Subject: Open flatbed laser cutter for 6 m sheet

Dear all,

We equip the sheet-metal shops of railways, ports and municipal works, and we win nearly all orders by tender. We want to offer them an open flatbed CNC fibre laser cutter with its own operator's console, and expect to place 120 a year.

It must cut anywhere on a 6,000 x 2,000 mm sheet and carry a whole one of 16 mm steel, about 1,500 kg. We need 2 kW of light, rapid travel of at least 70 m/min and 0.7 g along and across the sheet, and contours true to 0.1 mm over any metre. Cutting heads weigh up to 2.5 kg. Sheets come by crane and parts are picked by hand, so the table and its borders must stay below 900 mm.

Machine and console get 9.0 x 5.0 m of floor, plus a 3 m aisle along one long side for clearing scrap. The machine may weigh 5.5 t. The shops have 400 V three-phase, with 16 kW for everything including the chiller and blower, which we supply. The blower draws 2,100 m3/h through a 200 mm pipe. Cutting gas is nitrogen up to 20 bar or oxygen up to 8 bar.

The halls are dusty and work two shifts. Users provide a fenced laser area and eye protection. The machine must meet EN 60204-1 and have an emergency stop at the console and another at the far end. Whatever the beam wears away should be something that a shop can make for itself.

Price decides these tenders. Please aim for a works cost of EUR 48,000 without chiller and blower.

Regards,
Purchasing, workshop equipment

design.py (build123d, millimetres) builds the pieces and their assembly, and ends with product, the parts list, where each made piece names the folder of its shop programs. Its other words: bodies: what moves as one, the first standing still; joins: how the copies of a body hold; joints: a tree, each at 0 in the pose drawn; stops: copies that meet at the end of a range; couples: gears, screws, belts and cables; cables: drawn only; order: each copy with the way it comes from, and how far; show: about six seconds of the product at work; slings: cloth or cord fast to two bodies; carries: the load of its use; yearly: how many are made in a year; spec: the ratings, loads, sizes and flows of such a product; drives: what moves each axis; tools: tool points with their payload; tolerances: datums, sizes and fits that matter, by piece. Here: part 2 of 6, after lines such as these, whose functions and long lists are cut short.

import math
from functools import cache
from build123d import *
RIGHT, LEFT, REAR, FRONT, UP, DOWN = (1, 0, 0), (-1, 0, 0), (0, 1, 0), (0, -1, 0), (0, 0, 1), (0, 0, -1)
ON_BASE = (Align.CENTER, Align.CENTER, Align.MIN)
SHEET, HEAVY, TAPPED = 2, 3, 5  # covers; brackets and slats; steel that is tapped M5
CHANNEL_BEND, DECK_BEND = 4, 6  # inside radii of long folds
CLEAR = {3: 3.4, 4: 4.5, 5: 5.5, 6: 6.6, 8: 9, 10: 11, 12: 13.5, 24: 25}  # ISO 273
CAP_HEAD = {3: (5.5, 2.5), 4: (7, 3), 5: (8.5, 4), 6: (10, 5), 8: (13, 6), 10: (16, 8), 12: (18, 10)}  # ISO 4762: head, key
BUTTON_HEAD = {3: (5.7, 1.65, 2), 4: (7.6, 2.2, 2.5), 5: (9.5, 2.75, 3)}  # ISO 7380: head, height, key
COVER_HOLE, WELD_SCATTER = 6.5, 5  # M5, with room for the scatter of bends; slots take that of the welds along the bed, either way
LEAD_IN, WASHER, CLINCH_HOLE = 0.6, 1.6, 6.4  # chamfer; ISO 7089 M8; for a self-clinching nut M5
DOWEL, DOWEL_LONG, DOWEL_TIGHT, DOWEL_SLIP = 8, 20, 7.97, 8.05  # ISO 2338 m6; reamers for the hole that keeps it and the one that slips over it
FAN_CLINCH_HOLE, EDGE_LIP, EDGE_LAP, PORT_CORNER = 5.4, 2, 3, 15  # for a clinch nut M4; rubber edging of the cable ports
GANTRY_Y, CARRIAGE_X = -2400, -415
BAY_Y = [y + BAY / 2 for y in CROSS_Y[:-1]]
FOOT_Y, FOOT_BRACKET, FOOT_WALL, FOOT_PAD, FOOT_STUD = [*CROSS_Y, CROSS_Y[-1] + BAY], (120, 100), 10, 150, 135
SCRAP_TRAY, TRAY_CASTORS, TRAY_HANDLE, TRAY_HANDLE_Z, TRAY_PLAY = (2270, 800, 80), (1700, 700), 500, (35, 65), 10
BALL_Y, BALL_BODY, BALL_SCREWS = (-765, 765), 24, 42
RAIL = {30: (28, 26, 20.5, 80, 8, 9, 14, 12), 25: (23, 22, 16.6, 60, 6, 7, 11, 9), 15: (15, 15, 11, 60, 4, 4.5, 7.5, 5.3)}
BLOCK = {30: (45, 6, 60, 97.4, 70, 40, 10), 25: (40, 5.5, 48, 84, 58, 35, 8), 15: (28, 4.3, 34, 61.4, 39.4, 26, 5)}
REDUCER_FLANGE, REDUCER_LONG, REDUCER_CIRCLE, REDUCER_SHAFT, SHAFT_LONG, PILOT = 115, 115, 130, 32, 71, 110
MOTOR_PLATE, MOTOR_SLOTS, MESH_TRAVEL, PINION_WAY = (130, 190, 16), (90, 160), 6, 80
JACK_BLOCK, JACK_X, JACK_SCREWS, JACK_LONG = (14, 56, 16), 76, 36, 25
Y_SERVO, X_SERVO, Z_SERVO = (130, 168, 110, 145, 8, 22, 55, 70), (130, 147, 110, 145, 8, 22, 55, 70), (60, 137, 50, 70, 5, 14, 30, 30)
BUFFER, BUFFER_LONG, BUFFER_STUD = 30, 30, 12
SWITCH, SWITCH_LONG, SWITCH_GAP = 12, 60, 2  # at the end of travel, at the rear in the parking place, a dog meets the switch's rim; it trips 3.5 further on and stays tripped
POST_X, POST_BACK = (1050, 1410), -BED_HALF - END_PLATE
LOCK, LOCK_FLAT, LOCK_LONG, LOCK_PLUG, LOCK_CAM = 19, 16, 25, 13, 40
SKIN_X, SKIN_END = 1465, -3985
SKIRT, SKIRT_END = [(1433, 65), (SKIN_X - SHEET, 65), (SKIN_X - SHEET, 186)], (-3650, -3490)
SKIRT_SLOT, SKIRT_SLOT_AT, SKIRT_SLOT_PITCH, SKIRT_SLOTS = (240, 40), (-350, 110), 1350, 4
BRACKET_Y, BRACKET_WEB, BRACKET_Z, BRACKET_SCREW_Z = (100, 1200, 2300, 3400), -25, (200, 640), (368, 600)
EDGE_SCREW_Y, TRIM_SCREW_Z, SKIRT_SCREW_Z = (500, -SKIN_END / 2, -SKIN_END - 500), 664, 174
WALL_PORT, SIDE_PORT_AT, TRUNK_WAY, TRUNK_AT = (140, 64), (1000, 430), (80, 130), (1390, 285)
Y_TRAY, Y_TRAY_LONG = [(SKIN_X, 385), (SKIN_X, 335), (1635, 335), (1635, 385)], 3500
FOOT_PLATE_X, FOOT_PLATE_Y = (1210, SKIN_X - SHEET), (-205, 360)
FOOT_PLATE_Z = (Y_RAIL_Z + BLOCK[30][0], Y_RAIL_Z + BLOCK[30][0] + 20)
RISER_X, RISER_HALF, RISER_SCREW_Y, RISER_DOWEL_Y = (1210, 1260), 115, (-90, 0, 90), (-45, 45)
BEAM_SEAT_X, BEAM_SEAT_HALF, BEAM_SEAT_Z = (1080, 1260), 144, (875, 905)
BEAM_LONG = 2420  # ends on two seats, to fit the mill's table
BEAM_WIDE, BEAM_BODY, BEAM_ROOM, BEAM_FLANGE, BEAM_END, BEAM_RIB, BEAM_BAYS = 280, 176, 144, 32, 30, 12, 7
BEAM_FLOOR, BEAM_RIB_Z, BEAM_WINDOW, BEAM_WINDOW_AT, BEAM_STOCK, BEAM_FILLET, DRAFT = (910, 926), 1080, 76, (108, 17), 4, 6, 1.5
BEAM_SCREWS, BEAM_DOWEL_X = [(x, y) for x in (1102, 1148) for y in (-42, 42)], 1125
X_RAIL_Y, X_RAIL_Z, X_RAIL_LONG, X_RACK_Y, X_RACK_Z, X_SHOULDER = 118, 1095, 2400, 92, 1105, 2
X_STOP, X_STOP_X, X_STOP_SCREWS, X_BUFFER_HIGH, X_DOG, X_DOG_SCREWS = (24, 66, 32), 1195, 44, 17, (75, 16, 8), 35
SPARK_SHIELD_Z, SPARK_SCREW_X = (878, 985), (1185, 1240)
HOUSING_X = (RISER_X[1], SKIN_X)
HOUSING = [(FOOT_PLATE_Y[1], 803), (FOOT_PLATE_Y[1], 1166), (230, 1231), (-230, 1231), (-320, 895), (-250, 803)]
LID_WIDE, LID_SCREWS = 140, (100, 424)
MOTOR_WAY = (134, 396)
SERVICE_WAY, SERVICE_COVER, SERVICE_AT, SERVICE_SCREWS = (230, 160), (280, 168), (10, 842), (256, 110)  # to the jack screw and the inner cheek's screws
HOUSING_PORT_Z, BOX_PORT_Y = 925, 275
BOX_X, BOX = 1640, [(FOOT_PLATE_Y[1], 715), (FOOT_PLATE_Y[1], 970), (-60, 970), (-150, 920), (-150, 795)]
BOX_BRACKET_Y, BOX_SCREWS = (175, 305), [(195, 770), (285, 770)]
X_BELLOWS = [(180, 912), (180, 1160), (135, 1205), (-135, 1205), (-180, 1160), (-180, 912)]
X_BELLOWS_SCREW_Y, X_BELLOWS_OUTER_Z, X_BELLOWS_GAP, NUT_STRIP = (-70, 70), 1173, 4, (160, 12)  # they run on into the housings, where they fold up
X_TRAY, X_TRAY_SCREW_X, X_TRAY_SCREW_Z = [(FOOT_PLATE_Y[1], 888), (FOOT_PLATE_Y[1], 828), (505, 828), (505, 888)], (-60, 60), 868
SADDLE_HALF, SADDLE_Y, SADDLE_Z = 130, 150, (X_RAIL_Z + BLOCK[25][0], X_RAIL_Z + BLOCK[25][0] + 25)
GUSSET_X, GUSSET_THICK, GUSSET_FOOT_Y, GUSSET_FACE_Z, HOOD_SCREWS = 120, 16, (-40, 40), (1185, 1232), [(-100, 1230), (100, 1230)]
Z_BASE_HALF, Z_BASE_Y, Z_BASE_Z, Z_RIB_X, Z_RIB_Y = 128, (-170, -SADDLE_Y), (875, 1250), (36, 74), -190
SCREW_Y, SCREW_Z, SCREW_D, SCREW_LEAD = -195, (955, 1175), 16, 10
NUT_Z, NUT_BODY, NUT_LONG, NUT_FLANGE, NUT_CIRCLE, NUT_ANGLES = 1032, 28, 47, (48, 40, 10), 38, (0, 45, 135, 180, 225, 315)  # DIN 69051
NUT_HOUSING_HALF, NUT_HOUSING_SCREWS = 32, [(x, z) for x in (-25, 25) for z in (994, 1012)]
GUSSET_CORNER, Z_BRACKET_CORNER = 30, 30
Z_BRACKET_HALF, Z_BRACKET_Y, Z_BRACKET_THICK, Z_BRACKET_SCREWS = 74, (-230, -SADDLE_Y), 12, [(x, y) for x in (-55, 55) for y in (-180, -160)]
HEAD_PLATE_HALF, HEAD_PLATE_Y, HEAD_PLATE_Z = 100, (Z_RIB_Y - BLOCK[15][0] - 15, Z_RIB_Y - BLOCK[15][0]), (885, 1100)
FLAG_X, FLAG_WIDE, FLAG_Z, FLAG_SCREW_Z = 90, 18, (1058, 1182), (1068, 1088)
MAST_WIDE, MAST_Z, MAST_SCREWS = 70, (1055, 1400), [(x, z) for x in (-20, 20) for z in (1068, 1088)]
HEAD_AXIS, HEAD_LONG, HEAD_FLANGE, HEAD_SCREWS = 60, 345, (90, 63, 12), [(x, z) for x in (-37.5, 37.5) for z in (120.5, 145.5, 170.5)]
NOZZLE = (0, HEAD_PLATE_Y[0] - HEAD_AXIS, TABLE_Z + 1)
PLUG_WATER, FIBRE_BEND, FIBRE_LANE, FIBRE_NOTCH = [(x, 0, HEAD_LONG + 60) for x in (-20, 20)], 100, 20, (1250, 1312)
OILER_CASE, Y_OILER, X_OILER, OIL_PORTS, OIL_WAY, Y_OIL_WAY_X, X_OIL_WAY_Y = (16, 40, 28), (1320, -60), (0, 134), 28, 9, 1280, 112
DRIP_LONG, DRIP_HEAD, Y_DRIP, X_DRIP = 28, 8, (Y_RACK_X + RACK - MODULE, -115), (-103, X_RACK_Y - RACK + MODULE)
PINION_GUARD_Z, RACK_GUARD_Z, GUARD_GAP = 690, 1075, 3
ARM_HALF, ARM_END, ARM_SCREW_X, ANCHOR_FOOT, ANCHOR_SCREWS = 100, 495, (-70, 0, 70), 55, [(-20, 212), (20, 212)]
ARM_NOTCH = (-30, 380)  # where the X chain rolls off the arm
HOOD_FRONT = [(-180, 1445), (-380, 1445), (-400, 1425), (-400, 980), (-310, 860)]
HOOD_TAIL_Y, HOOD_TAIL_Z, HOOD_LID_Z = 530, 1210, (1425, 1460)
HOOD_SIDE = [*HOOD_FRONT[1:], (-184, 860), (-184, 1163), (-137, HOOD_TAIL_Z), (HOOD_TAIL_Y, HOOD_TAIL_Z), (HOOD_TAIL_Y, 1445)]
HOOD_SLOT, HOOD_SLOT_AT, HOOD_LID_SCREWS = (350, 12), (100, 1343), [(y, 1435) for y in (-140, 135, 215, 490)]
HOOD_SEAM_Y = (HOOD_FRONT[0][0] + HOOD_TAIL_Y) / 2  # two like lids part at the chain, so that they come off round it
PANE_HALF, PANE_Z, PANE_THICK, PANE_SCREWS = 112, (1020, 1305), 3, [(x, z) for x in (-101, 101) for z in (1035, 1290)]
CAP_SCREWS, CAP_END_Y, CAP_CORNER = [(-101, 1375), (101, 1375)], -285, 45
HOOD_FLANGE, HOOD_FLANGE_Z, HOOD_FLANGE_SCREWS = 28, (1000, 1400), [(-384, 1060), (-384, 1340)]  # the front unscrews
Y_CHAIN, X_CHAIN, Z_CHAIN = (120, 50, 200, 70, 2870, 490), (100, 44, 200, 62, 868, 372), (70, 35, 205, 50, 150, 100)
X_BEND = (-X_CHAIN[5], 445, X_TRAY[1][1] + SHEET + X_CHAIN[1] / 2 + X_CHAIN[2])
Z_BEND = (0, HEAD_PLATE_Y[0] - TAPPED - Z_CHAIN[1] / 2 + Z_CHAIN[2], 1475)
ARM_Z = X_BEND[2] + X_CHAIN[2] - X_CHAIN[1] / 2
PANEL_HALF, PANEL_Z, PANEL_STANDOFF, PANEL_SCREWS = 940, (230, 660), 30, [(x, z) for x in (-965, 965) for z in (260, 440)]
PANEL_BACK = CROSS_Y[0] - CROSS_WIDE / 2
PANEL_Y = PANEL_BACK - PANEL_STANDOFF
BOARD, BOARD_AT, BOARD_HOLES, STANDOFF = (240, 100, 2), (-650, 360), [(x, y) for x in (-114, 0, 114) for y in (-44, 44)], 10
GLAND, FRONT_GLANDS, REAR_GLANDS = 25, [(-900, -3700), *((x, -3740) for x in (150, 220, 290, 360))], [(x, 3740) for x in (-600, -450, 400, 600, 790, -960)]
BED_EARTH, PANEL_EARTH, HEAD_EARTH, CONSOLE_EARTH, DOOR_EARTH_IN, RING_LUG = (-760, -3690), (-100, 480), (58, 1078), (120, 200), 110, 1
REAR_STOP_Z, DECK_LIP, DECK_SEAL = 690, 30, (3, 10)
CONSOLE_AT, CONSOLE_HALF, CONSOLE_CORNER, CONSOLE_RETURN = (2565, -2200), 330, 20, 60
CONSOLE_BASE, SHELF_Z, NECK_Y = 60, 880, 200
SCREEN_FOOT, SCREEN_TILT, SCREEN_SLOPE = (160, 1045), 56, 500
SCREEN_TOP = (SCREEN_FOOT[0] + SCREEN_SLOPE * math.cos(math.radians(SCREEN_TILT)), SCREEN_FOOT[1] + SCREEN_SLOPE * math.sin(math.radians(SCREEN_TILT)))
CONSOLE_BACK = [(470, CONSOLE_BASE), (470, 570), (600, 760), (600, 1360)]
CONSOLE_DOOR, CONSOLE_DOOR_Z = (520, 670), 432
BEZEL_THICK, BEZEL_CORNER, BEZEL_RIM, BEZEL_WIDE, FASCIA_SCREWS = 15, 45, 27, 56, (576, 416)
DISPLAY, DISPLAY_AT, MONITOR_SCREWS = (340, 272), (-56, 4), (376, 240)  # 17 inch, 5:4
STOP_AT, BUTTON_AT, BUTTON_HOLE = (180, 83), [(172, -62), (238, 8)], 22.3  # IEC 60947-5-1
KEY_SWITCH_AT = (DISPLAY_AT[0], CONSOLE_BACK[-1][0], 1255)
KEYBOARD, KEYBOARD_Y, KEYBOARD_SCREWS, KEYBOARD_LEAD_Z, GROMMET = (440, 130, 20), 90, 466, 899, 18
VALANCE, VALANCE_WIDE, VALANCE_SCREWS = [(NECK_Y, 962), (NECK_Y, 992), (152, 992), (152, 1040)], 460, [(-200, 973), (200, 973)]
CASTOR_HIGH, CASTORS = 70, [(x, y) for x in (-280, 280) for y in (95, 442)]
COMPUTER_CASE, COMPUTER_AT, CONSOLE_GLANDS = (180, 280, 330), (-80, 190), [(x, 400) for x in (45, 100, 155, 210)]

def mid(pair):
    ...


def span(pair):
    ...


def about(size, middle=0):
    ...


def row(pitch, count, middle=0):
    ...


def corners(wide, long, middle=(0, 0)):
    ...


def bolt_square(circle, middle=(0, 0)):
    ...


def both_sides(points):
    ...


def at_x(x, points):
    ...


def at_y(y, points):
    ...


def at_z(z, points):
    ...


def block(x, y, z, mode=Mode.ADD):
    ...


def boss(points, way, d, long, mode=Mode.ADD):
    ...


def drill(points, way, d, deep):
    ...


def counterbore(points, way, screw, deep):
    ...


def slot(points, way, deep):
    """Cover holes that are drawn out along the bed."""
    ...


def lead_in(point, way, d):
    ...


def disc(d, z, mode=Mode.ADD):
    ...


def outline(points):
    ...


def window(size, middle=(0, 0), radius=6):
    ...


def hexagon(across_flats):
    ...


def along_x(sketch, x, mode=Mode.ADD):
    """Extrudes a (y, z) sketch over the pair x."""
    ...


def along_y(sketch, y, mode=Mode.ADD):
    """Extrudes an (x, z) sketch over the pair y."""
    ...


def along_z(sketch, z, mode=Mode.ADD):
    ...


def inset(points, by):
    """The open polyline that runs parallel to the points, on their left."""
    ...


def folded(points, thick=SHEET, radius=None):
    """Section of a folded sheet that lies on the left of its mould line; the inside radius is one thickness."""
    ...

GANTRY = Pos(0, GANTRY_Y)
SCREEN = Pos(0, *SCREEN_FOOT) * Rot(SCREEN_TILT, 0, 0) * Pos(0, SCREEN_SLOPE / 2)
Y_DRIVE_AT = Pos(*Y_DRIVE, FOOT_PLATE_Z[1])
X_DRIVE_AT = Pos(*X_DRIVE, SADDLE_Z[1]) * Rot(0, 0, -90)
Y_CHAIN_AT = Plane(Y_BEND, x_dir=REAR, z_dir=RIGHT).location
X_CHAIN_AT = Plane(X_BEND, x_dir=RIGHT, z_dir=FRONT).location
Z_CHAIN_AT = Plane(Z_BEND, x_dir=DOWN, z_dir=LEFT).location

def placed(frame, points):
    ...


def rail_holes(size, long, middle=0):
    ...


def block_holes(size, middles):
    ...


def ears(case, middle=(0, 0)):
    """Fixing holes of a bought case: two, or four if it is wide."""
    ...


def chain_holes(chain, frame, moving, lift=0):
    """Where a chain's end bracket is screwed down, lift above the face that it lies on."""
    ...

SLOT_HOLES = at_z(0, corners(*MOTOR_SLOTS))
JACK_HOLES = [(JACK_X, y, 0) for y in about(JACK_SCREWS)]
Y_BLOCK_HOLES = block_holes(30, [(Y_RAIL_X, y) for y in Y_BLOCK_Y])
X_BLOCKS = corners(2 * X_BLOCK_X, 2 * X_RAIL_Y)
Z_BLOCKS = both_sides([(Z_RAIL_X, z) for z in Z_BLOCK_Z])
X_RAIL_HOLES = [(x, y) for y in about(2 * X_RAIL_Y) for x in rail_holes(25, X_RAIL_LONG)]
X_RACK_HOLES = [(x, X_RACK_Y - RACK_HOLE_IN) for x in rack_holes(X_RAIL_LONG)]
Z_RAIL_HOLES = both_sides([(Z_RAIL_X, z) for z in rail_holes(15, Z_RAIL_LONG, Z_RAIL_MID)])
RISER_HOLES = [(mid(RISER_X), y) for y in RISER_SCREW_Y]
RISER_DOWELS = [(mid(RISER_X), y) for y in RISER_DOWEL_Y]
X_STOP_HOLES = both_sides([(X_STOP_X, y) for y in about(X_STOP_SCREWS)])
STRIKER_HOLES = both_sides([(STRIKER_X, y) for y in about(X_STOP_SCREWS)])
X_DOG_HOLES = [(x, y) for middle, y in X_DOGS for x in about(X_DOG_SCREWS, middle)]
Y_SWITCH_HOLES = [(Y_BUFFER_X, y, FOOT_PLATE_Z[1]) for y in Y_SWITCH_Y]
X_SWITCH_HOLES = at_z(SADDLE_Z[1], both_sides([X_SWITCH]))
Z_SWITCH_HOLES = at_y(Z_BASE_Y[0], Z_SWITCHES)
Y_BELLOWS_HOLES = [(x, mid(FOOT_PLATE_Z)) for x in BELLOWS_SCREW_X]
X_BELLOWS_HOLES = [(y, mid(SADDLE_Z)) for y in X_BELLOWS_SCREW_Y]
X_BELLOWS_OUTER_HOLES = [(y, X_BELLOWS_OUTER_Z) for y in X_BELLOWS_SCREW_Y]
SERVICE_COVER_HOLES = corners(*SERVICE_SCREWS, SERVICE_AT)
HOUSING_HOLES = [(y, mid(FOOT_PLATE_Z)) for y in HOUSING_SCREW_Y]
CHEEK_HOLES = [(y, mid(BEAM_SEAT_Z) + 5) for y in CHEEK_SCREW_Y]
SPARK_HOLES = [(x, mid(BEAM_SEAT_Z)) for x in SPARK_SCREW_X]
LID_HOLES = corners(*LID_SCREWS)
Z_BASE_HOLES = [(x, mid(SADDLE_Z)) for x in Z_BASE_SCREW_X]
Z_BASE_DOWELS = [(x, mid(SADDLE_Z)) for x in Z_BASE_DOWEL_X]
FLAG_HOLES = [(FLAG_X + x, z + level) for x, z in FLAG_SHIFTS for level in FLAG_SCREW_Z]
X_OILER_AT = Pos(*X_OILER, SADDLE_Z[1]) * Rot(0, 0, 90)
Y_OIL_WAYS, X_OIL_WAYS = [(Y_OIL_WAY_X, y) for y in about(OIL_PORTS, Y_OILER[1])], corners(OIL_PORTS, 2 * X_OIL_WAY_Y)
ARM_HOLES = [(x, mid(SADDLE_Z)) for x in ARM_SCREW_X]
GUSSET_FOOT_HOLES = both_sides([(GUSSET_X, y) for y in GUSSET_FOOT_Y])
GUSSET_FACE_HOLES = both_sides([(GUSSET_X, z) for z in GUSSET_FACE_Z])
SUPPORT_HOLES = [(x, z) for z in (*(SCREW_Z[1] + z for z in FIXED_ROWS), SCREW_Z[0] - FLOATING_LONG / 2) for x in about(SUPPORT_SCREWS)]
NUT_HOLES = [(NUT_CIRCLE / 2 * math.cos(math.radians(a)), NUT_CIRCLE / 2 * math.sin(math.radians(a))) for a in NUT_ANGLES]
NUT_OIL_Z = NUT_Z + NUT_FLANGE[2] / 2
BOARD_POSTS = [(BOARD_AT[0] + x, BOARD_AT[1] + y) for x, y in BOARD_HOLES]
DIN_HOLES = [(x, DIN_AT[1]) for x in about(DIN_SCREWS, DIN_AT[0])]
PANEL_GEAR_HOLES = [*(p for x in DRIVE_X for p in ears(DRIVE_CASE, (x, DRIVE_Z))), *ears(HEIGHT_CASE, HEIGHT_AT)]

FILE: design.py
def skirt(way):
    """The front (-1) or rear (1) length on the right side."""
    (_, low), (face, high) = SKIRT[1:]
    far, near = (-way * y for y in SKIRT_END)
    with BuildPart() as strip:
        along_y(folded(SKIRT), (far, way))
        along_x(outline([(far, high - 10), (near, low + 14), (near, low), (far, low)]), (SKIRT[0][0], face), Mode.SUBTRACT)
        with BuildSketch(Plane.YZ.offset(face)):
            with Locations(*[(y, SKIRT_SLOT_AT[1]) for y in row(SKIRT_SLOT_PITCH, SKIRT_SLOTS, SKIRT_SLOT_AT[0]) if way * y > 0]):
                RectangleRounded(*SKIRT_SLOT, 8)
        extrude(amount=-SHEET, mode=Mode.SUBTRACT)
        drill([(face, way * y, SKIRT_SCREW_Z) for y in EDGE_SCREW_Y], LEFT, CLINCH_HOLE, SHEET)
    return strip.part


def make_front_skirt():
    return skirt(-1)


def make_rear_skirt():
    return skirt(1)


def tray_skirt(way):
    """The same on the left side, with a gate for each scrap tray"""
    (_, low), (face, high) = SKIRT[1:]
    far, near = (-way * y for y in SKIRT_END)
    with BuildPart() as strip:
        with BuildSketch(Plane.YZ.offset(-face)):
            add(outline([(way, low), (near, low), (far, high - 10), (far, high), (way, high)][::way]))
            with Locations(*[(y, 0) for y in BAY_Y]):
                RectangleRounded(SCRAP_TRAY[1] + 2 * TRAY_PLAY, 2 * (CASTOR_HIGH + SCRAP_TRAY[2] + TRAY_PLAY), 6, mode=Mode.SUBTRACT)
        extrude(amount=SHEET, dir=RIGHT)
        drill([(-face, way * y, SKIRT_SCREW_Z) for y in EDGE_SCREW_Y], RIGHT, CLINCH_HOLE, SHEET)
    return strip.part


def make_front_tray_skirt():
    return tray_skirt(-1)


def make_rear_tray_skirt():
    return tray_skirt(1)


def make_y_chain_tray():
    with BuildPart() as tray:
        along_y(folded(Y_TRAY, radius=CHANNEL_BEND), (0.5, Y_TRAY_LONG - 0.5))
        slot([(SKIN_X, y, BRACKET_SCREW_Z[0]) for y in BRACKET_Y], RIGHT, SHEET)
        drill(chain_holes(Y_CHAIN, GANTRY * Y_CHAIN_AT, False), DOWN, CLINCH_HOLE, SHEET)
    return tray.part


# ---------------------------------------------------------------- gantry

def drive_seat(frame, thick):
    """Way for the pinion, and threads for a motor plate and its jack block."""
    drill(placed(frame, [(0, 0, 0)]), DOWN, PINION_WAY, thick)
    drill(placed(frame, SLOT_HOLES), DOWN, 8, thick)
    drill(placed(frame, JACK_HOLES), DOWN, 6, thick)


def make_foot_plate():
    top, thick = FOOT_PLATE_Z[1], span(FOOT_PLATE_Z)
    with BuildPart() as plate:  # all upright holes go through, so that it turns over for the left side
        block(FOOT_PLATE_X, FOOT_PLATE_Y, FOOT_PLATE_Z)
        fillet(plate.edges().filter_by(Axis.Z), 3)
        drive_seat(Y_DRIVE_AT, thick)
        drill(at_z(top, Y_BLOCK_HOLES), DOWN, CLEAR[8], thick)
        drill(at_z(top, RISER_HOLES), DOWN, 12, thick)
        drill(at_z(top, RISER_DOWELS), DOWN, DOWEL_TIGHT, thick)
        drill(at_z(top, ears(OILER_CASE, Y_OILER)), DOWN, 5, thick)
        drill(at_z(top, Y_OIL_WAYS), DOWN, OIL_WAY, thick)
        drill([(*Y_DRIP, top)], DOWN, 6, thick)
        drill(Y_SWITCH_HOLES, DOWN, SWITCH, thick)
        for x, way in zip(FOOT_PLATE_X, (RIGHT, LEFT)):
            drill(at_x(x, HOUSING_HOLES), way, 5, 14)
        for y, way in zip(FOOT_PLATE_Y, (REAR, FRONT)):
            drill(at_y(y, Y_BELLOWS_HOLES), way, 5, 14)
    return plate.part


def make_pinion_guard():
    with BuildPart() as guard:  # shuts the gap between the bellows against fingers and sparks
        along_x(window((span(FOOT_PLATE_Y) - 2, FOOT_PLATE_Z[1] - PINION_GUARD_Z), (mid(FOOT_PLATE_Y), mid((PINION_GUARD_Z, FOOT_PLATE_Z[1]))), 3), about(SHEET))
        drill(at_x(SHEET / 2, HOUSING_HOLES), LEFT, COVER_HOLE, SHEET)
    return guard.part


def make_gantry_riser():
    z = (FOOT_PLATE_Z[1], BEAM_SEAT_Z[0])
    with BuildPart() as riser:
        block(RISER_X, about(2 * RISER_HALF), z)
        drill(at_z(z[1], RISER_HOLES), DOWN, CLEAR[12], span(z))
        for level, way, d in zip(z, (UP, DOWN), (DOWEL_SLIP, DOWEL_TIGHT)):
            drill(at_z(level, RISER_DOWELS), way, d, DOWEL_LONG / 2 + 2)
    return riser.part


def make_beam_seat():
    low, top = BEAM_SEAT_Z
    with BuildPart() as seat:
        block(BEAM_SEAT_X, about(2 * BEAM_SEAT_HALF), BEAM_SEAT_Z)
        fillet(seat.edges().filter_by(Axis.Z), 3)
        drill(at_z(top, RISER_HOLES), DOWN, CLEAR[12], top - low)
        drill(at_z(top, BEAM_SCREWS), DOWN, 12, top - low)
        drill(at_z(top, RISER_DOWELS), DOWN, DOWEL_SLIP, top - low)
        drill([(BEAM_DOWEL_X, 0, top)], DOWN, DOWEL_TIGHT, top - low)
        drill(at_x(BEAM_SEAT_X[1], both_sides(CHEEK_HOLES)), LEFT, 5, 14)  # for either end of the beam
        for y, way in zip(about(2 * BEAM_SEAT_HALF), (REAR, FRONT)):
            drill(at_y(y, SPARK_HOLES), way, 5, 14)
    return seat.part


BEAM_PARTING = X_RAIL_Z + BEAM_STOCK
BEAM_PITCH = (BEAM_LONG - 2 * BEAM_END + BEAM_RIB) / BEAM_BAYS
BEAM_PAD_X = (BEAM_SEAT_X[0], BEAM_LONG / 2 - 20)
BEAM_BRACES = [(x, (-1) ** k) for k, x in enumerate(row(BEAM_PITCH, BEAM_BAYS - 2))]
BEAM_WINDOWS = [(x + side * BEAM_WINDOW_AT[0], -side * way * BEAM_WINDOW_AT[1]) for x, way in BEAM_BRACES for side in (1, -1)]


def drafted(sketch, start, end, mode=Mode.ADD):
    """Extrudes an (x, y) sketch from one level to another, narrowing by the draft."""
    with BuildPart(mode=Mode.PRIVATE) as lump:
        along_z(sketch, (start, end))
        draft(lump.faces().filter_by(Axis.Z, reverse=True), Plane((0, 0, start), z_dir=(0, 0, end - start)), DRAFT)
    add(lump.part, mode=mode)


def beam_casting():
    """The ribbed channel as it leaves the sand, with stock on its seats and pads."""
    top, ledge = BEAM_PARTING, (BEAM_ROOM / 2 + 3, X_RACK_Y + BEAM_STOCK)
    room = (BEAM_PITCH - BEAM_RIB - 2, BEAM_ROOM - 2)
    with BuildSketch() as plan:
        with GridLocations(BEAM_PITCH, 0, BEAM_BAYS, 1):
            Rectangle(*room)
        for x, way in BEAM_BRACES:  # diagonals keep the open channel from twisting under the carriage
            with Locations((x, 0)):
                Rectangle(math.hypot(*room) + 4, BEAM_RIB - 4, rotation=way * math.degrees(math.atan2(room[1], room[0])), mode=Mode.SUBTRACT)
        fillet(plan.vertices(), 12)
    with BuildPart() as bays:
        for pocket in plan.faces():
            drafted(pocket, top, BEAM_FLOOR[1])
    pockets = [pocket.fillet(BEAM_FILLET, pocket.edges().group_by(Axis.Z)[0]) for pocket in bays.solids()]
    with BuildPart() as beam:
        drafted(window((BEAM_LONG, BEAM_WIDE), radius=12), top, top - BEAM_FLANGE)
        drafted(window((BEAM_LONG - 20, BEAM_BODY), radius=20), top, BEAM_FLOOR[0])
        fillet(beam.faces().filter_by(Axis.Z).sort_by(Axis.Z)[1].inner_wires()[0].edges(), BEAM_FILLET)
        for x in row(BEAM_PITCH, BEAM_BAYS - 1):  # gussets under the flanges; the pattern maker's wax fillets at their roots are left off
            with BuildSketch(Plane((x, 0, top - BEAM_FLANGE))):
                Rectangle(BEAM_RIB + 6, BEAM_WIDE - 12)
            with BuildSketch(Plane((x, 0, BEAM_FLOOR[1]))):
                Rectangle(BEAM_RIB - 2, BEAM_ROOM)
            loft(ruled=True)
        for middle in both_sides([(mid(BEAM_PAD_X), 0)]):
            drafted(window((span(BEAM_PAD_X), BEAM_ROOM), middle), BEAM_FLOOR[0], BEAM_SEAT_Z[1] - BEAM_STOCK)
        drafted(window((X_RAIL_LONG, span(ledge)), (0, mid(ledge))), top, X_RACK_Z + BEAM_STOCK)
        for level in (BEAM_FLOOR[0], top):  # roots of the pads and the rack's ledge
            face = beam.faces().filter_by(Axis.Z).filter_by_position(Axis.Z, level - 0.1, level + 0.1)[0]
            fillet(face.inner_wires().edges(), 2.5)
        add(pockets, mode=Mode.SUBTRACT)
        drafted(window((BEAM_LONG - 2 * BEAM_END, BEAM_ROOM), radius=20), top, BEAM_RIB_Z, Mode.SUBTRACT)  # the pinion's way over the ribs
        with Locations(*at_z(BEAM_FLOOR[0], BEAM_WINDOWS)):
            Cone(BEAM_WINDOW / 2, BEAM_WINDOW / 2 + 1, span(BEAM_FLOOR), align=ON_BASE, mode=Mode.SUBTRACT)
    return beam.part


def make_gantry_beam():
    long, over, shoulder = about(BEAM_LONG + 2), X_RACK_Z + 2 * BEAM_STOCK, X_RAIL_Y - RAIL[25][0] / 2
    with BuildPart() as beam:
        add(beam_casting())
        block(long, about(BEAM_WIDE), (BEAM_SEAT_Z[0], BEAM_SEAT_Z[1]), Mode.SUBTRACT)  # pads
        block(long, (-BEAM_WIDE, BEAM_ROOM / 2 - 8), (X_RAIL_Z, over), Mode.SUBTRACT)  # front rail seat and end walls
        block(long, (0, BEAM_WIDE), (X_RACK_Z, over), Mode.SUBTRACT)  # rack seat
        block(long, (X_RACK_Y, BEAM_WIDE), (X_RAIL_Z + X_SHOULDER, over), Mode.SUBTRACT)
        block(long, (shoulder, BEAM_WIDE), (X_RAIL_Z, over), Mode.SUBTRACT)  # master rail seat
        drill(at_z(X_RAIL_Z, X_RAIL_HOLES), DOWN, 6, 17)
        drill(at_z(X_RACK_Z, X_RACK_HOLES), DOWN, 6, 18)
        drill(at_z(X_RAIL_Z, X_STOP_HOLES), DOWN, 8, 22)
        drill(at_z(X_RAIL_Z, X_DOG_HOLES), DOWN, 4, 11)
        drill(at_z(BEAM_SEAT_Z[1], both_sides(BEAM_SCREWS)), UP, CLEAR[12], 30)
        drill(at_z(BEAM_SEAT_Z[1], both_sides([(BEAM_DOWEL_X, 0)])), UP, DOWEL_SLIP, 30)
        drill(at_z(BEAM_FLOOR[1] - 1, both_sides(BEAM_SCREWS)), UP, 22, 2)  # spot faces
    return beam.part


def make_motor_plate():
    thick = MOTOR_PLATE[2]
    with BuildPart() as plate:
        with BuildSketch():
            RectangleRounded(*MOTOR_PLATE[:2], 8)
            Circle(PILOT / 2, mode=Mode.SUBTRACT)
            with Locations(*SLOT_HOLES):
                SlotCenterToCenter(MESH_TRAVEL, CLEAR[8], mode=Mode.SUBTRACT)
        extrude(amount=thick)
        counterbore(at_z(0, bolt_square(REDUCER_CIRCLE)), UP, 8, thick)
        lead_in((0, 0, thick), DOWN, PILOT)
    return plate.part


def make_jack_block():
    thick, _, high = JACK_BLOCK
    with BuildPart() as jack:
        Box(*JACK_BLOCK, align=ON_BASE)
        drill([(0, y, high) for y in about(JACK_SCREWS)], DOWN, CLEAR[6], high)
        drill([(thick / 2, 0, high / 2)], LEFT, 8, thick)
    return jack.part


def make_x_stop():
    thick, _, high = X_STOP
    with BuildPart() as stop:
        Box(*X_STOP, align=ON_BASE)
        counterbore([(0, y, high) for y in about(X_STOP_SCREWS)], DOWN, 8, high)
        drill([(-thick / 2, 0, X_BUFFER_HIGH)], RIGHT, 8, thick)
    return stop.part


def make_x_dog():
    with BuildPart() as dog:
        Box(*X_DOG, align=ON_BASE)
        counterbore([(x, 0, X_DOG[2]) for x in about(X_DOG_SCREWS)], DOWN, 4, X_DOG[2])
    return dog.part


def make_spark_shield():
    face, (low, high) = -BEAM_SEAT_HALF - SHEET, SPARK_SHIELD_Z
    with BuildPart() as shield:
        along_x(folded([(face + 22, high), (face, high), (face, low)]), about(2 * HOUSING_X[0] - 10))
        drill(at_y(face, both_sides(SPARK_HOLES)), REAR, COVER_HOLE, SHEET)
    return shield.part


def make_housing_wrap():
    back, top = HOUSING[0][0], HOUSING[2][1]
    with BuildPart() as wrap:
        along_x(folded(HOUSING), about(span(HOUSING_X) - 2 * SHEET))
        along_z(window(MOTOR_WAY), (top - SHEET, top), Mode.SUBTRACT)  # motor and reducer lift out here with the bellows drawn back
        along_y(window(WALL_PORT, (0, HOUSING_PORT_Z), PORT_CORNER), (back - SHEET, back), Mode.SUBTRACT)
        drill(at_z(top, LID_HOLES), DOWN, CLINCH_HOLE, SHEET)
        drill([(x, back, X_TRAY_SCREW_Z) for x in X_TRAY_SCREW_X], FRONT, CLINCH_HOLE, SHEET)
    return wrap.part


def make_housing_lid():
    over = inset(HOUSING, -SHEET)
    start = (mid((over[1][0], over[2][0])), mid((over[1][1], over[2][1])))
    with BuildPart() as lid:
        along_x(folded([start, *over[2:]]), about(LID_WIDE))
        drill(at_z(over[2][1], LID_HOLES), DOWN, COVER_HOLE, SHEET)
    return lid.part


def housing_cheek(bottom):
    with BuildPart() as cheek:
        along_x(outline([*HOUSING[1:], *bottom]), about(SHEET))
        fillet(cheek.edges().filter_by(Axis.X).filter_by_position(Axis.Z, HOUSING[4][1], HOUSING[2][1]), 2 * SHEET)
    return cheek.part


def make_inner_cheek():
    (front, back), arch = FOOT_PLATE_Y, inset(X_BELLOWS, -X_BELLOWS_GAP)
    with BuildPart() as cheek:
        add(housing_cheek([(front + 1, HOUSING[-1][1]), (front + 1, FOOT_PLATE_Z[1]), (back, FOOT_PLATE_Z[1])]))
        drill(at_x(SHEET / 2, CHEEK_HOLES), LEFT, COVER_HOLE, SHEET)
        along_x(outline([*arch[1:-1], *((y, z - X_BELLOWS_GAP) for y, z in (arch[-1], arch[0]))]), about(SHEET), Mode.SUBTRACT)
    return cheek.part


def make_outer_cheek():
    with BuildPart() as cheek:
        add(housing_cheek([(y, FOOT_PLATE_Z[0]) for y in FOOT_PLATE_Y]))
        along_x(window(SERVICE_WAY, SERVICE_AT), about(SHEET), Mode.SUBTRACT)
        drill(at_x(SHEET / 2, HOUSING_HOLES + X_BELLOWS_OUTER_HOLES), LEFT, COVER_HOLE, SHEET)
        drill(at_x(SHEET / 2, SERVICE_COVER_HOLES), LEFT, CLINCH_HOLE, SHEET)
    return cheek.part


def make_service_cover():
    with BuildPart() as cover:
        along_x(window(SERVICE_COVER, SERVICE_AT, 8), about(SHEET))
        drill(at_x(SHEET / 2, SERVICE_COVER_HOLES), LEFT, COVER_HOLE, SHEET)
    return cover.part


def make_ported_cheek():
    with BuildPart() as cheek:
        add(make_outer_cheek())
        along_x(window(WALL_PORT, (BOX_PORT_Y, HOUSING_PORT_Z), PORT_CORNER), about(SHEET), Mode.SUBTRACT)
    return cheek.part


def make_box_bracket():
    seat = chain_holes(Y_CHAIN, Y_CHAIN_AT, True)
    low, outer = seat[0][2] - HEAVY, BOX_X - SHEET
    with BuildPart() as bracket:
        along_y(folded([(SKIN_X, low + 55), (SKIN_X, low), (outer, low), (outer, low + 55)], HEAVY), BOX_BRACKET_Y)
        drill(seat, DOWN, CLINCH_HOLE, HEAVY)
        drill(at_x(outer, BOX_SCREWS), LEFT, CLINCH_HOLE, HEAVY)
    return bracket.part


def make_box_wrap():
    with BuildPart() as wrap:
        along_x(folded(BOX), (SKIN_X + 0.5, BOX_X - SHEET))
    return wrap.part


def make_box_cheek():
    with BuildPart() as cheek:
        along_x(outline([*BOX[:-1], (BOX[-1][0], BOX[0][1])]), (BOX_X - SHEET, BOX_X))
        fillet(cheek.edges().filter_by(Axis.X), 2 * SHEET)
        drill(at_x(BOX_X, BOX_SCREWS), LEFT, COVER_HOLE, SHEET)
    return cheek.part


X_TRAY_HOLES = both_sides([(mid(HOUSING_X) + x, X_TRAY_SCREW_Z) for x in X_TRAY_SCREW_X])


def make_x_chain_tray():
    with BuildPart() as tray:
        along_x(folded(X_TRAY, radius=CHANNEL_BEND), about(2 * SKIN_X - 40))
        drill(at_y(X_TRAY[0][0], X_TRAY_HOLES), REAR, COVER_HOLE, SHEET)
        drill(at_y(X_TRAY[-1][0], X_TRAY_HOLES), FRONT, 14, SHEET)  # for the driver
        drill(chain_holes(X_CHAIN, Pos(CARRIAGE_X, 0) * X_CHAIN_AT, False), DOWN, CLINCH_HOLE, SHEET)
    return tray.part


# ---------------------------------------------------------------- carriage and Z unit

def make_saddle():
    top, thick = SADDLE_Z[1], span(SADDLE_Z)
    with BuildPart() as saddle:
        block(about(2 * SADDLE_HALF), about(2 * SADDLE_Y), SADDLE_Z)
        drive_seat(X_DRIVE_AT, thick)
        counterbore(at_z(top, block_holes(25, X_BLOCKS)), DOWN, 6, thick)
        drill(at_z(top, GUSSET_FOOT_HOLES), DOWN, CLEAR[6], thick)
        drill(X_SWITCH_HOLES, DOWN, SWITCH, thick)
        drill(at_y(-SADDLE_Y, Z_BASE_HOLES), REAR, 8, 20)
        drill(at_y(-SADDLE_Y, Z_BASE_DOWELS), REAR, DOWEL_TIGHT, DOWEL_LONG / 2 + 2)
        drill(placed(X_OILER_AT, ears(OILER_CASE)), DOWN, 5, 14)
        drill(at_z(top, X_OIL_WAYS), DOWN, OIL_WAY, thick)
        drill([(*X_DRIP, top)], DOWN, 6, thick)
        drill(at_z(top, STRIKER_HOLES), DOWN, 8, thick)
        drill(at_y(SADDLE_Y, ARM_HOLES), FRONT, 6, 18)
        for x, way in zip(about(2 * SADDLE_HALF), (RIGHT, LEFT)):
            drill(at_x(x, X_BELLOWS_HOLES), way, 5, 14)
    return saddle.part


def make_gusset():
    with BuildPart() as gusset:
        block(about(GUSSET_THICK), about(2 * SADDLE_Y), (SADDLE_Z[1], Z_BASE_Z[1]))
        chamfer(gusset.edges().filter_by(Axis.X).group_by(Axis.Z)[-1].sort_by(Axis.Y)[-1], GUSSET_CORNER)
        drill(at_x(GUSSET_THICK / 2, HOOD_SCREWS), LEFT, 5, GUSSET_THICK)
        drill([(0, y, SADDLE_Z[1]) for y in GUSSET_FOOT_Y], UP, 6, 16)
        drill([(0, -SADDLE_Y, z) for z in GUSSET_FACE_Z], REAR, 6, 20)
    return gusset.part


def make_z_base():
    (face, back), thick = Z_BASE_Y, span(Z_BASE_Y)
    with BuildPart() as base:
        block(about(2 * Z_BASE_HALF), Z_BASE_Y, Z_BASE_Z)
        for side in (1, -1):
            block([side * x for x in Z_RIB_X], (Z_RIB_Y, face), Z_BASE_Z)
        drill(at_y(Z_RIB_Y, Z_RAIL_HOLES), REAR, 4, 14)
        drill(at_y(face, SUPPORT_HOLES), REAR, 6, thick)
        counterbore(at_y(face, Z_BASE_HOLES), REAR, 8, thick)
        drill(at_y(face, GUSSET_FACE_HOLES), REAR, CLEAR[6], thick)
        drill(Z_SWITCH_HOLES, REAR, SWITCH, thick)
        drill(at_y(back, Z_BASE_DOWELS), FRONT, DOWEL_SLIP, DOWEL_LONG / 2 + 2)
        drill(at_z(Z_BASE_Z[1], Z_BRACKET_SCREWS), DOWN, 6, 18)
    return base.part


def make_z_motor_bracket():
    top = Z_BASE_Z[1] + Z_BRACKET_THICK
    with BuildPart() as bracket:
        block(about(2 * Z_BRACKET_HALF), Z_BRACKET_Y, (Z_BASE_Z[1], top))
        chamfer(bracket.edges().filter_by(Axis.Z).group_by(Axis.Y)[0], Z_BRACKET_CORNER)
        drill([(0, SCREW_Y, top)], DOWN, Z_SERVO[2], Z_BRACKET_THICK)
        lead_in((0, SCREW_Y, top), DOWN, Z_SERVO[2])
        drill(at_z(top, bolt_square(Z_SERVO[3], (0, SCREW_Y))), DOWN, 5, Z_BRACKET_THICK)
        drill(at_z(top, Z_BRACKET_SCREWS), DOWN, CLEAR[6], Z_BRACKET_THICK)
    return bracket.part


def make_nut_housing():
    face = HEAD_PLATE_Y[1] - SCREW_Y
    with BuildPart() as housing:
        block(about(2 * NUT_HOUSING_HALF), (face, -face - 1), (-NUT_LONG, 0))
        disc(NUT_BODY, (-NUT_LONG, 0), Mode.SUBTRACT)
        lead_in((0, 0, 0), DOWN, NUT_BODY)
        drill(at_z(0, NUT_HOLES), DOWN, 5, 14)
        drill([(x, face, z - NUT_Z) for x, z in NUT_HOUSING_SCREWS], REAR, 5, 15)
    return housing.part


def make_head_plate():
    face, thick = HEAD_PLATE_Y[0], span(HEAD_PLATE_Y)
    with BuildPart() as plate:
        along_y(window((2 * HEAD_PLATE_HALF, span(HEAD_PLATE_Z)), (0, mid(HEAD_PLATE_Z)), 3), HEAD_PLATE_Y)
        counterbore(at_y(face, block_holes(15, Z_BLOCKS)), REAR, 4, thick)
        counterbore(at_y(face, NUT_HOUSING_SCREWS + FLAG_HOLES), REAR, 5, thick)
        drill([(x, face, NOZZLE[2] + z) for x, z in HEAD_SCREWS], REAR, 5, thick)
        drill(at_y(face, [*MAST_SCREWS, HEAD_EARTH]), REAR, 5, thick)
        drill([(0, face, NUT_OIL_Z)], REAR, OIL_WAY, thick)
    return plate.part


def make_z_flag():
    face = HEAD_PLATE_Y[1]
    with BuildPart() as flag:
        along_y(window((FLAG_WIDE, span(FLAG_Z)), (FLAG_X, mid(FLAG_Z)), 2), (face, face + TAPPED))
        drill([(FLAG_X, face, z) for z in FLAG_SCREW_Z], REAR, 5, TAPPED)
    return flag.part


def make_chain_mast():
    face = HEAD_PLATE_Y[0] - TAPPED
    with BuildPart() as mast:
        along_y(window((MAST_WIDE, span(MAST_Z)), (0, mid(MAST_Z))), (face, HEAD_PLATE_Y[0]))
        drill(at_y(face, MAST_SCREWS), REAR, CLEAR[5], TAPPED)
        drill(chain_holes(Z_CHAIN, Z_CHAIN_AT, True), REAR, 5, TAPPED)
    return mast.part


def make_chain_arm():
    with BuildPart() as arm:
        along_x(folded([(ARM_END, ARM_Z), (SADDLE_Y, ARM_Z), (SADDLE_Y, SADDLE_Z[0] + 1)], TAPPED), about(2 * ARM_HALF))
        along_z(window((2 * ARM_HALF, 2 * ARM_HALF), (ARM_NOTCH[0] - ARM_HALF, ARM_NOTCH[1] + ARM_HALF)), (ARM_Z - TAPPED, ARM_Z), Mode.SUBTRACT)
        drill(at_y(SADDLE_Y, ARM_HOLES), REAR, CLEAR[6], TAPPED)
        drill([*chain_holes(X_CHAIN, X_CHAIN_AT, True), *at_z(ARM_Z, ANCHOR_SCREWS)], DOWN, 5, TAPPED)
    return arm.part


def make_rack_guard():
    back = SADDLE_Y + TAPPED + SHEET
    with BuildPart() as guard:  # shuts the gap behind the X pinion
        along_x(folded([(BEAM_WIDE / 2 + GUARD_GAP, RACK_GUARD_Z), (back, RACK_GUARD_Z), (back, SADDLE_Z[1])]), about(2 * Z_BASE_HALF))
        drill(at_y(back, ARM_HOLES), FRONT, CLEAR[6], SHEET)
    return guard.part


def make_chain_anchor():
    seat = chain_holes(Z_CHAIN, Z_CHAIN_AT, False)
    _, face, level = seat[0]
    with BuildPart() as anchor:
        along_x(folded([(face, level + 20), (face, ARM_Z), (face + ANCHOR_FOOT, ARM_Z)], TAPPED), about(MAST_WIDE))
        along_y(window((MAST_WIDE - 2 * FIBRE_LANE + 4, span(FIBRE_NOTCH)), (MAST_WIDE / 2, mid(FIBRE_NOTCH))), (face, face + TAPPED), Mode.SUBTRACT)
        drill(seat, REAR, 5, TAPPED)
        drill(at_z(ARM_Z, ANCHOR_SCREWS), UP, COVER_HOLE, TAPPED)
    return anchor.part


def make_right_hood_side():
    with BuildPart() as side:
        with BuildSketch(Plane.YZ):
            add(outline(HOOD_SIDE))
            with Locations(HOOD_SLOT_AT):
                SlotOverall(*HOOD_SLOT, mode=Mode.SUBTRACT)
        extrude(amount=SHEET / 2, both=True)
        drill(at_x(SHEET / 2, HOOD_SCREWS + HOOD_FLANGE_SCREWS), LEFT, COVER_HOLE, SHEET)
        drill(at_x(SHEET / 2, HOOD_LID_SCREWS), LEFT, CLINCH_HOLE, SHEET)
    return side.part


def make_left_hood_side():
    with BuildPart() as side:
        add(make_right_hood_side())
        block(about(SHEET), about(X_CHAIN[0] + 14, X_BEND[1]), (HOOD_TAIL_Z, ARM_Z + X_CHAIN[1] + 8), Mode.SUBTRACT)  # for the X chain
    return side.part


def chain_window(y, longer):
    return window((Z_CHAIN[0] + 12, Z_CHAIN[1] + 18 + longer), (0, y))

def make_hood_front():
    face, top = HOOD_FRONT[2][0], HOOD_FRONT[0][1]
    knee, toe = (Vector(0, y, z) for y, z in HOOD_FRONT[3:])
    opening, half, edge = (PANE_Z[0] + 25, HOOD_FRONT[2][1] - 25), Z_BASE_HALF, HOOD_FRONT[0][0]
    with BuildPart() as front:  # it draws off forward, past the chain, and lays the head and its screws open
        along_x(folded(HOOD_FRONT), about(2 * half))
        for side in (1, -1):  # bend reliefs
            block((side * (half - 2 * SHEET - 1), side * half), (face, face + SHEET), about(span(HOOD_FLANGE_Z) + 2 * SHEET, mid(HOOD_FLANGE_Z)), Mode.SUBTRACT)
        along_z(folded([(-half, face + HOOD_FLANGE), (-half, face), (half, face), (half, face + HOOD_FLANGE)]), HOOD_FLANGE_Z)
        drill(at_x(half, HOOD_FLANGE_SCREWS), LEFT, CLINCH_HOLE, 2 * half)
        along_y(window((2 * PANE_HALF - 44, span(opening)), (0, mid(opening))), (face, face + SHEET), Mode.SUBTRACT)
        along_z(chain_window(edge, 2 * (edge - Z_BEND[1] + Z_CHAIN[2])), (top - SHEET, top), Mode.SUBTRACT)
        with BuildSketch(Plane(toe, x_dir=RIGHT, z_dir=Vector(RIGHT).cross(knee - toe))):  # view of the nozzle
            RectangleRounded(170, 150, 20)
        extrude(amount=-SHEET, mode=Mode.SUBTRACT)
        drill(at_y(face, PANE_SCREWS + CAP_SCREWS), REAR, CLINCH_HOLE, SHEET)
    return front.part


def make_hood_back():
    with BuildPart() as back:
        with BuildSketch(Plane.XZ.offset(-HOOD_TAIL_Y)):
            with Locations((0, mid((HOOD_TAIL_Z, HOOD_FRONT[0][1])))):
                Rectangle(2 * Z_BASE_HALF, HOOD_FRONT[0][1] - HOOD_TAIL_Z)
                with GridLocations(0, 22, 1, 6):  # air for the motors
                    SlotOverall(160, 7, mode=Mode.SUBTRACT)
        extrude(amount=SHEET)
    return back.part


def make_hood_lid():
    (low, top), half = HOOD_LID_Z, SADDLE_HALF + SHEET
    with BuildPart() as lid:
        along_y(folded([(half, low), (half, top), (-half, top), (-half, low)]), (HOOD_FRONT[0][0] - HOOD_SEAM_Y, -0.3))
        along_z(chain_window(0, 2 * (HOOD_SEAM_Y - Z_BEND[1] - Z_CHAIN[2])), (top - SHEET, top), Mode.SUBTRACT)
        drill([(half, y - HOOD_SEAM_Y, z) for y, z in HOOD_LID_SCREWS[:2]], LEFT, COVER_HOLE, 2 * half)
    return lid.part


def make_hood_cap():
    over = inset(HOOD_FRONT, -SHEET)
    with BuildPart() as cap:
        along_x(folded([(CAP_END_Y, over[0][1]), *over[1:3], (over[2][0], PANE_Z[1] + 1)]), about(2 * PANE_HALF))
        chamfer(cap.edges().filter_by(Axis.Y).group_by(Axis.Z)[0], CAP_CORNER)
        drill(at_y(over[2][0], CAP_SCREWS), REAR, COVER_HOLE, SHEET)
    return cap.part


def make_hood_window():
    face, (low, high) = HOOD_FRONT[2][0], PANE_Z
    half = [(PANE_HALF, low), (PANE_HALF, high + CAP_CORNER), (PANE_HALF - CAP_CORNER, high)]
    with BuildPart() as pane:
        along_y(outline([*half, *((-x, z) for x, z in half[::-1])]), (face - PANE_THICK, face))
        fillet(pane.edges().filter_by(Axis.Y), 4)
        drill(at_y(face, PANE_SCREWS), FRONT, COVER_HOLE, PANE_THICK)
    return pane.part


# ---------------------------------------------------------------- electrical panel

def make_electrical_panel():
    half = [(PANEL_HALF, PANEL_Y), (PANEL_HALF, PANEL_BACK - HEAVY), (PANEL_HALF + 45, PANEL_BACK - HEAVY)]
    with BuildPart() as panel:
        along_z(folded([*((-x, y) for x, y in half[::-1]), *half], HEAVY), PANEL_Z)
        drill(at_y(PANEL_BACK, PANEL_SCREWS), FRONT, 8, HEAVY)
        drill(at_y(PANEL_Y, [*PANEL_GEAR_HOLES, *DIN_HOLES, PANEL_EARTH]), REAR, CLINCH_HOLE, HEAVY)
        drill(at_y(PANEL_Y, BOARD_POSTS), REAR, 3, HEAVY)
    return panel.part


def make_terminal_board():
    with BuildPart() as board:
        Box(*BOARD, align=ON_BASE)
        drill(at_z(0, BOARD_HOLES), UP, 3.2, BOARD[2])
    return board.part


# ---------------------------------------------------------------- console

CONSOLE_INSIDE = about(2 * (CONSOLE_HALF - SHEET))


def make_console_front():
    half = CONSOLE_HALF
    with BuildPart() as front:
        along_z(folded([(-half, CONSOLE_RETURN), (-half, 0), (half, 0), (half, CONSOLE_RETURN)], SHEET, CONSOLE_CORNER), (CONSOLE_BASE, SHELF_Z - SHEET))
        along_y(window(CONSOLE_DOOR, (0, CONSOLE_DOOR_Z), 3), (0, SHEET), Mode.SUBTRACT)
    return front.part


def make_console_cheek():
    under, neck = SHELF_Z - SHEET, NECK_Y + SHEET
    with BuildPart() as cheek:
        along_x(outline([*CONSOLE_BACK, SCREEN_TOP, SCREEN_FOOT, (neck, SCREEN_FOOT[1]), (neck, under),
                         (CONSOLE_RETURN, under), (CONSOLE_RETURN, CONSOLE_BASE)]), about(SHEET))
        with BuildSketch(Plane.YZ):
            with Locations((270, 180)):
                with GridLocations(0, 18, 1, 8):  # air for the computer
                    SlotOverall(260, 7)
        extrude(amount=SHEET, both=True, mode=Mode.SUBTRACT)
    return cheek.part


def make_console_shelf():
    with BuildPart() as shelf:
        along_x(folded([(NECK_Y, SCREEN_FOOT[1]), (NECK_Y, SHELF_Z), (0, SHELF_Z)]), about(2 * CONSOLE_HALF))
        fillet(shelf.edges().filter_by(Axis.Z).group_by(Axis.Y)[0], CONSOLE_CORNER + SHEET)
        drill([(x, KEYBOARD_Y, SHELF_Z) for x in about(KEYBOARD_SCREWS)], DOWN, CLINCH_HOLE, SHEET)
        drill(at_y(NECK_Y, VALANCE_SCREWS), REAR, CLINCH_HOLE, SHEET)
        drill([(0, NECK_Y, KEYBOARD_LEAD_Z)], REAR, GROMMET, SHEET)  # for the keyboard's plug
    return shelf.part


def make_console_head():
    with BuildPart() as head:
        along_x(folded([CONSOLE_BACK[-1], SCREEN_TOP, SCREEN_FOOT, (NECK_Y + 12, SCREEN_FOOT[1])]), CONSOLE_INSIDE)
        with BuildSketch(Plane(SCREEN)):
            add(window((DISPLAY[0] + 14, DISPLAY[1] + 14), DISPLAY_AT, 2))
            with Locations(STOP_AT, *BUTTON_AT):
                Circle(26)
            with Locations(*corners(*FASCIA_SCREWS), *corners(*MONITOR_SCREWS, DISPLAY_AT)):
                Circle(CLINCH_HOLE / 2)
        extrude(amount=-SHEET, mode=Mode.SUBTRACT)
    return head.part


def make_console_back():
    y, top = CONSOLE_BACK[-1]
    with BuildPart() as back:
        along_x(folded([*CONSOLE_BACK[:-1], (y, top - SHEET)]), CONSOLE_INSIDE)
        drill([KEY_SWITCH_AT], FRONT, BUTTON_HOLE, SHEET)
    return back.part


def make_console_floor():
    y = (SHEET, CONSOLE_BACK[0][0] - SHEET)
    with BuildPart() as floor:
        block(CONSOLE_INSIDE, y, (CASTOR_HIGH, CASTOR_HIGH + HEAVY))
        fillet(floor.edges().filter_by(Axis.Z).group_by(Axis.Y)[0], CONSOLE_CORNER + 1)
        drill(at_z(CASTOR_HIGH, CASTORS), UP, CLEAR[10], HEAVY)
        drill(at_z(CASTOR_HIGH, ears(COMPUTER_CASE, COMPUTER_AT)), UP, CLINCH_HOLE, HEAVY)
        drill(at_z(CASTOR_HIGH, CONSOLE_GLANDS), UP, GLAND + 0.4, HEAVY)
    return floor.part


def make_bezel():
    with BuildPart() as bezel:
        with BuildSketch():
            RectangleRounded(2 * CONSOLE_HALF, SCREEN_SLOPE, BEZEL_CORNER)
            RectangleRounded(2 * (CONSOLE_HALF - BEZEL_WIDE), SCREEN_SLOPE - 2 * BEZEL_WIDE, 20, mode=Mode.SUBTRACT)
        extrude(amount=BEZEL_THICK)
        drill(at_z(0, corners(*FASCIA_SCREWS)), UP, COVER_HOLE, BEZEL_THICK)
    return bezel.part


def make_fascia():
    with BuildPart() as fascia:
        with BuildSketch():
            RectangleRounded(2 * (CONSOLE_HALF - BEZEL_RIM), SCREEN_SLOPE - 2 * BEZEL_RIM, BEZEL_CORNER - BEZEL_RIM)
            add(window((DISPLAY[0] + 2, DISPLAY[1] + 2), DISPLAY_AT, 1), mode=Mode.SUBTRACT)
        extrude(amount=SHEET)
        drill(at_z(0, [STOP_AT, *BUTTON_AT]), UP, BUTTON_HOLE, SHEET)
        drill(at_z(0, corners(*FASCIA_SCREWS)), UP, COVER_HOLE, SHEET)
    return fascia.part


def make_keyboard_tray():
    near, far = about(KEYBOARD[1] + 10)
    with BuildPart() as tray:
        along_x(folded([(near, 20), (near, 0), (far, 0), (far, 13)]), about(KEYBOARD_SCREWS + 20))
        drill([(x, 0, 0) for x in about(KEYBOARD_SCREWS)], UP, COVER_HOLE, SHEET)
    return tray.part


def make_valance():
    with BuildPart() as valance:
        along_x(folded(VALANCE), about(VALANCE_WIDE))
        drill(at_y(NECK_Y, VALANCE_SCREWS), FRONT, COVER_HOLE, SHEET)
    return valance.part


# ---------------------------------------------------------------- standard parts

@cache
def make_cap_screw(d, long):
    head, key = CAP_HEAD[d]
    with BuildPart() as screw:
        disc(head, (0, d))
        disc(d, (-long, 0))
        along_z(hexagon(key), (0.45 * d, d), Mode.SUBTRACT)
    return screw.part


@cache
def make_button_screw(d, long):
    head, high, key = BUTTON_HEAD[d]
    with BuildPart() as screw:
        half = [(0, -long), (d / 2, -long), (d / 2, 0), (head / 2, 0), (head / 2, 0.3 * high), (0.22 * head, high), (0, high)]
        revolve(Plane.XZ * outline(half), Axis.Z)
        along_z(hexagon(key), (0.4 * high, high), Mode.SUBTRACT)
    return screw.part


def make_hexagon_screw(d, long, across_flats, high):
    with BuildPart() as screw:
        disc(d, (-long, 0))
        along_z(hexagon(across_flats), (0, high))
    return screw.part


def make_nut(d, across_flats, high):
    with BuildPart() as nut:
        along_z(hexagon(across_flats), (0, high))
        disc(d, (0, high), Mode.SUBTRACT)
    return nut.part


def make_clinch_nut(d, body, hole):
    with BuildPart() as nut:
        disc(body, (0, 2))
        disc(hole, (-0.9, 0))
        disc(d, (-0.9, 2), Mode.SUBTRACT)
    return nut.part


def make_earth_stud():
    with BuildPart() as stud:
        disc(6.5, (0, RING_LUG))
        disc(5, (0, 12))
    return stud.part


def make_earth_nut():
    with BuildPart() as nut:
        along_z(hexagon(8), (0, 4.7))
        disc(7.5, (4.7, 6.2))
        disc(5, (0, 6.2), Mode.SUBTRACT)
    return nut.part


def make_earth_lug():
    with BuildPart() as lug:  # its wire leaves along x
        disc(9.5, (0, RING_LUG))
        block((0, 9), about(4.8), (0, RING_LUG))
        boss([(7.5, 0, 3)], RIGHT, 5.6, 8.5)
        disc(5.3, (0, RING_LUG), Mode.SUBTRACT)
    return lug.part


def make_spring_pin(d, long):
    with BuildPart() as pin:
        add(make_pin(d, long))
        disc(d - 3, (0, long), Mode.SUBTRACT)
        block((0, d), about(0.5), (0, long), Mode.SUBTRACT)
    return pin.part


def make_edging(port, thick):
    """On the edge of a port in a sheet that lies on z = 0."""
    def grown(by):
        return window([size + 2 * by for size in port], radius=PORT_CORNER + by)
    with BuildPart() as edging:
        along_z(grown(0), (0, thick))
        for z in ((-EDGE_LIP, 0), (thick, thick + EDGE_LIP)):
            along_z(grown(EDGE_LAP), z)
        along_z(grown(-EDGE_LIP), (-EDGE_LIP, thick + EDGE_LIP), Mode.SUBTRACT)
    return edging.part


def make_ring(bore, outside, high):
    with BuildPart() as ring:
        disc(outside, (0, high))
        disc(bore, (0, high), Mode.SUBTRACT)
    return ring.part


def make_pin(d, long):
    with BuildPart() as pin:
        disc(d, (0, long))
        chamfer(pin.edges().filter_by(GeomType.CIRCLE), 0.5)
    return pin.part


def make_levelling_foot():
    with BuildPart() as foot:
        revolve(Plane.XZ * outline([(0, 0), (FOOT_PAD / 2, 0), (FOOT_PAD / 2, 12), (25, 24), (0, 24)]), Axis.Z)
        along_z(hexagon(30), (24, 38))
        disc(24, (38, FOOT_STUD))
    return foot.part


def make_ball_transfer():
    with BuildPart() as unit:
        with BuildSketch():
            Ellipse(18, BALL_SCREWS / 2 + 8)
        extrude(amount=2)
        disc(BALL_BODY, (-12, 6))
        with Locations((0, 0, 2.5)):
            Sphere(8)
        drill([(0, y, 0) for y in about(BALL_SCREWS)], UP, CLEAR[4], 2)
    return unit.part


def make_buffer():
    with BuildPart() as buffer:
        disc(BUFFER, (2, BUFFER_LONG))
        chamfer(buffer.edges().sort_by(Axis.Z)[-1], 4)
    return buffer.part


def make_buffer_stud():
    with BuildPart() as stud:
        disc(BUFFER, (0, 2))
        disc(8, (-BUFFER_STUD, 0))
    return stud.part


def make_proximity_switch():
    with BuildPart() as switch:  # its face lies on z = 0
        disc(SWITCH - 2, (0, SWITCH_LONG + 3))
        disc(SWITCH, (1, SWITCH_LONG))
    return switch.part


def make_gland():
    with BuildPart() as gland:
        along_z(hexagon(30), (0, 6))
        disc(29, (6, 26))
        chamfer(gland.edges().sort_by(Axis.Z)[-1], 4)
        disc(GLAND, (-11, 0))
        disc(17, (-11, 26), Mode.SUBTRACT)
    return gland.part


def make_grommet(hole, bore):
    with BuildPart() as grommet:
        disc(hole, (0, SHEET))
        for z in ((-2, 0), (SHEET, SHEET + 2)):
            disc(hole + 3, z)
        disc(bore, (-2, SHEET + 2), Mode.SUBTRACT)
    return grommet.part


def make_deck_seal():
    with BuildPart() as seal:  # drawn free; the deck's lip squeezes it by a third
        Box(2 * (POST_X[0] - SHEET), *DECK_SEAL, align=ON_BASE)
    return seal.part


def make_lock_barrel():
    with BuildPart() as barrel:
        disc(LOCK, (-LOCK_LONG, 0))
        Box(LOCK, LOCK_FLAT, 2 * LOCK_LONG, mode=Mode.INTERSECT)
        disc(23, (0, 2.5))
        chamfer(barrel.edges().group_by(Axis.Z)[-1], 1)
        disc(LOCK_PLUG + 0.1, (-LOCK_LONG, 2.5), Mode.SUBTRACT)
    return barrel.part


def make_lock_plug():
    root = -LOCK_LONG - 0.2
    with BuildPart() as plug:
        disc(LOCK_PLUG, (root, 2.5))
        block(about(2.3), about(7.8), (-14, 2.5), Mode.SUBTRACT)  # keyway
        along_z(window((LOCK_CAM + 8, 16), (LOCK_CAM / 2 - 4, 0), 3), (root - 2, root))
        along_z(hexagon(8), (root - 5.5, root - 2))
    return plug.part


# ---------------------------------------------------------------- guides and drives

def rail_section(size, play=0):
    wide, high, waist = RAIL[size][:3]
    w, n = wide / 2 + play, waist / 2 + play
    half = [(w, -play), (w, 0.45 * high), (n, 0.58 * high), (n, 0.68 * high), (w, 0.8 * high), (w, 0.95 * high + play), (w - 0.05 * high, high + play)]
    return outline([*half, *((-y, z) for y, z in half[::-1])])


def make_rail(size, long):
    _, high, _, _, _, hole, head, sink = RAIL[size]
    holes = [(x, 0, high) for x in rail_holes(size, long)]
    with BuildPart() as rail:
        along_x(rail_section(size), about(long))
        drill(holes, DOWN, hole, high)
        drill(holes, DOWN, head, sink)
    return rail.part


def make_rail_block(size):
    top, gap, wide, long, steel, _, deep = BLOCK[size]
    with BuildPart() as runner:
        block(about(steel), about(wide), (gap, top))
        block(about(long), about(wide - 2), (gap, top - 2))  # end caps with their wipers
        along_x(rail_section(size, 0.15), about(long), Mode.SUBTRACT)
        drill(at_z(top, block_holes(size, [(0, 0)])), DOWN, RAIL[size][4], deep)
    return runner.part
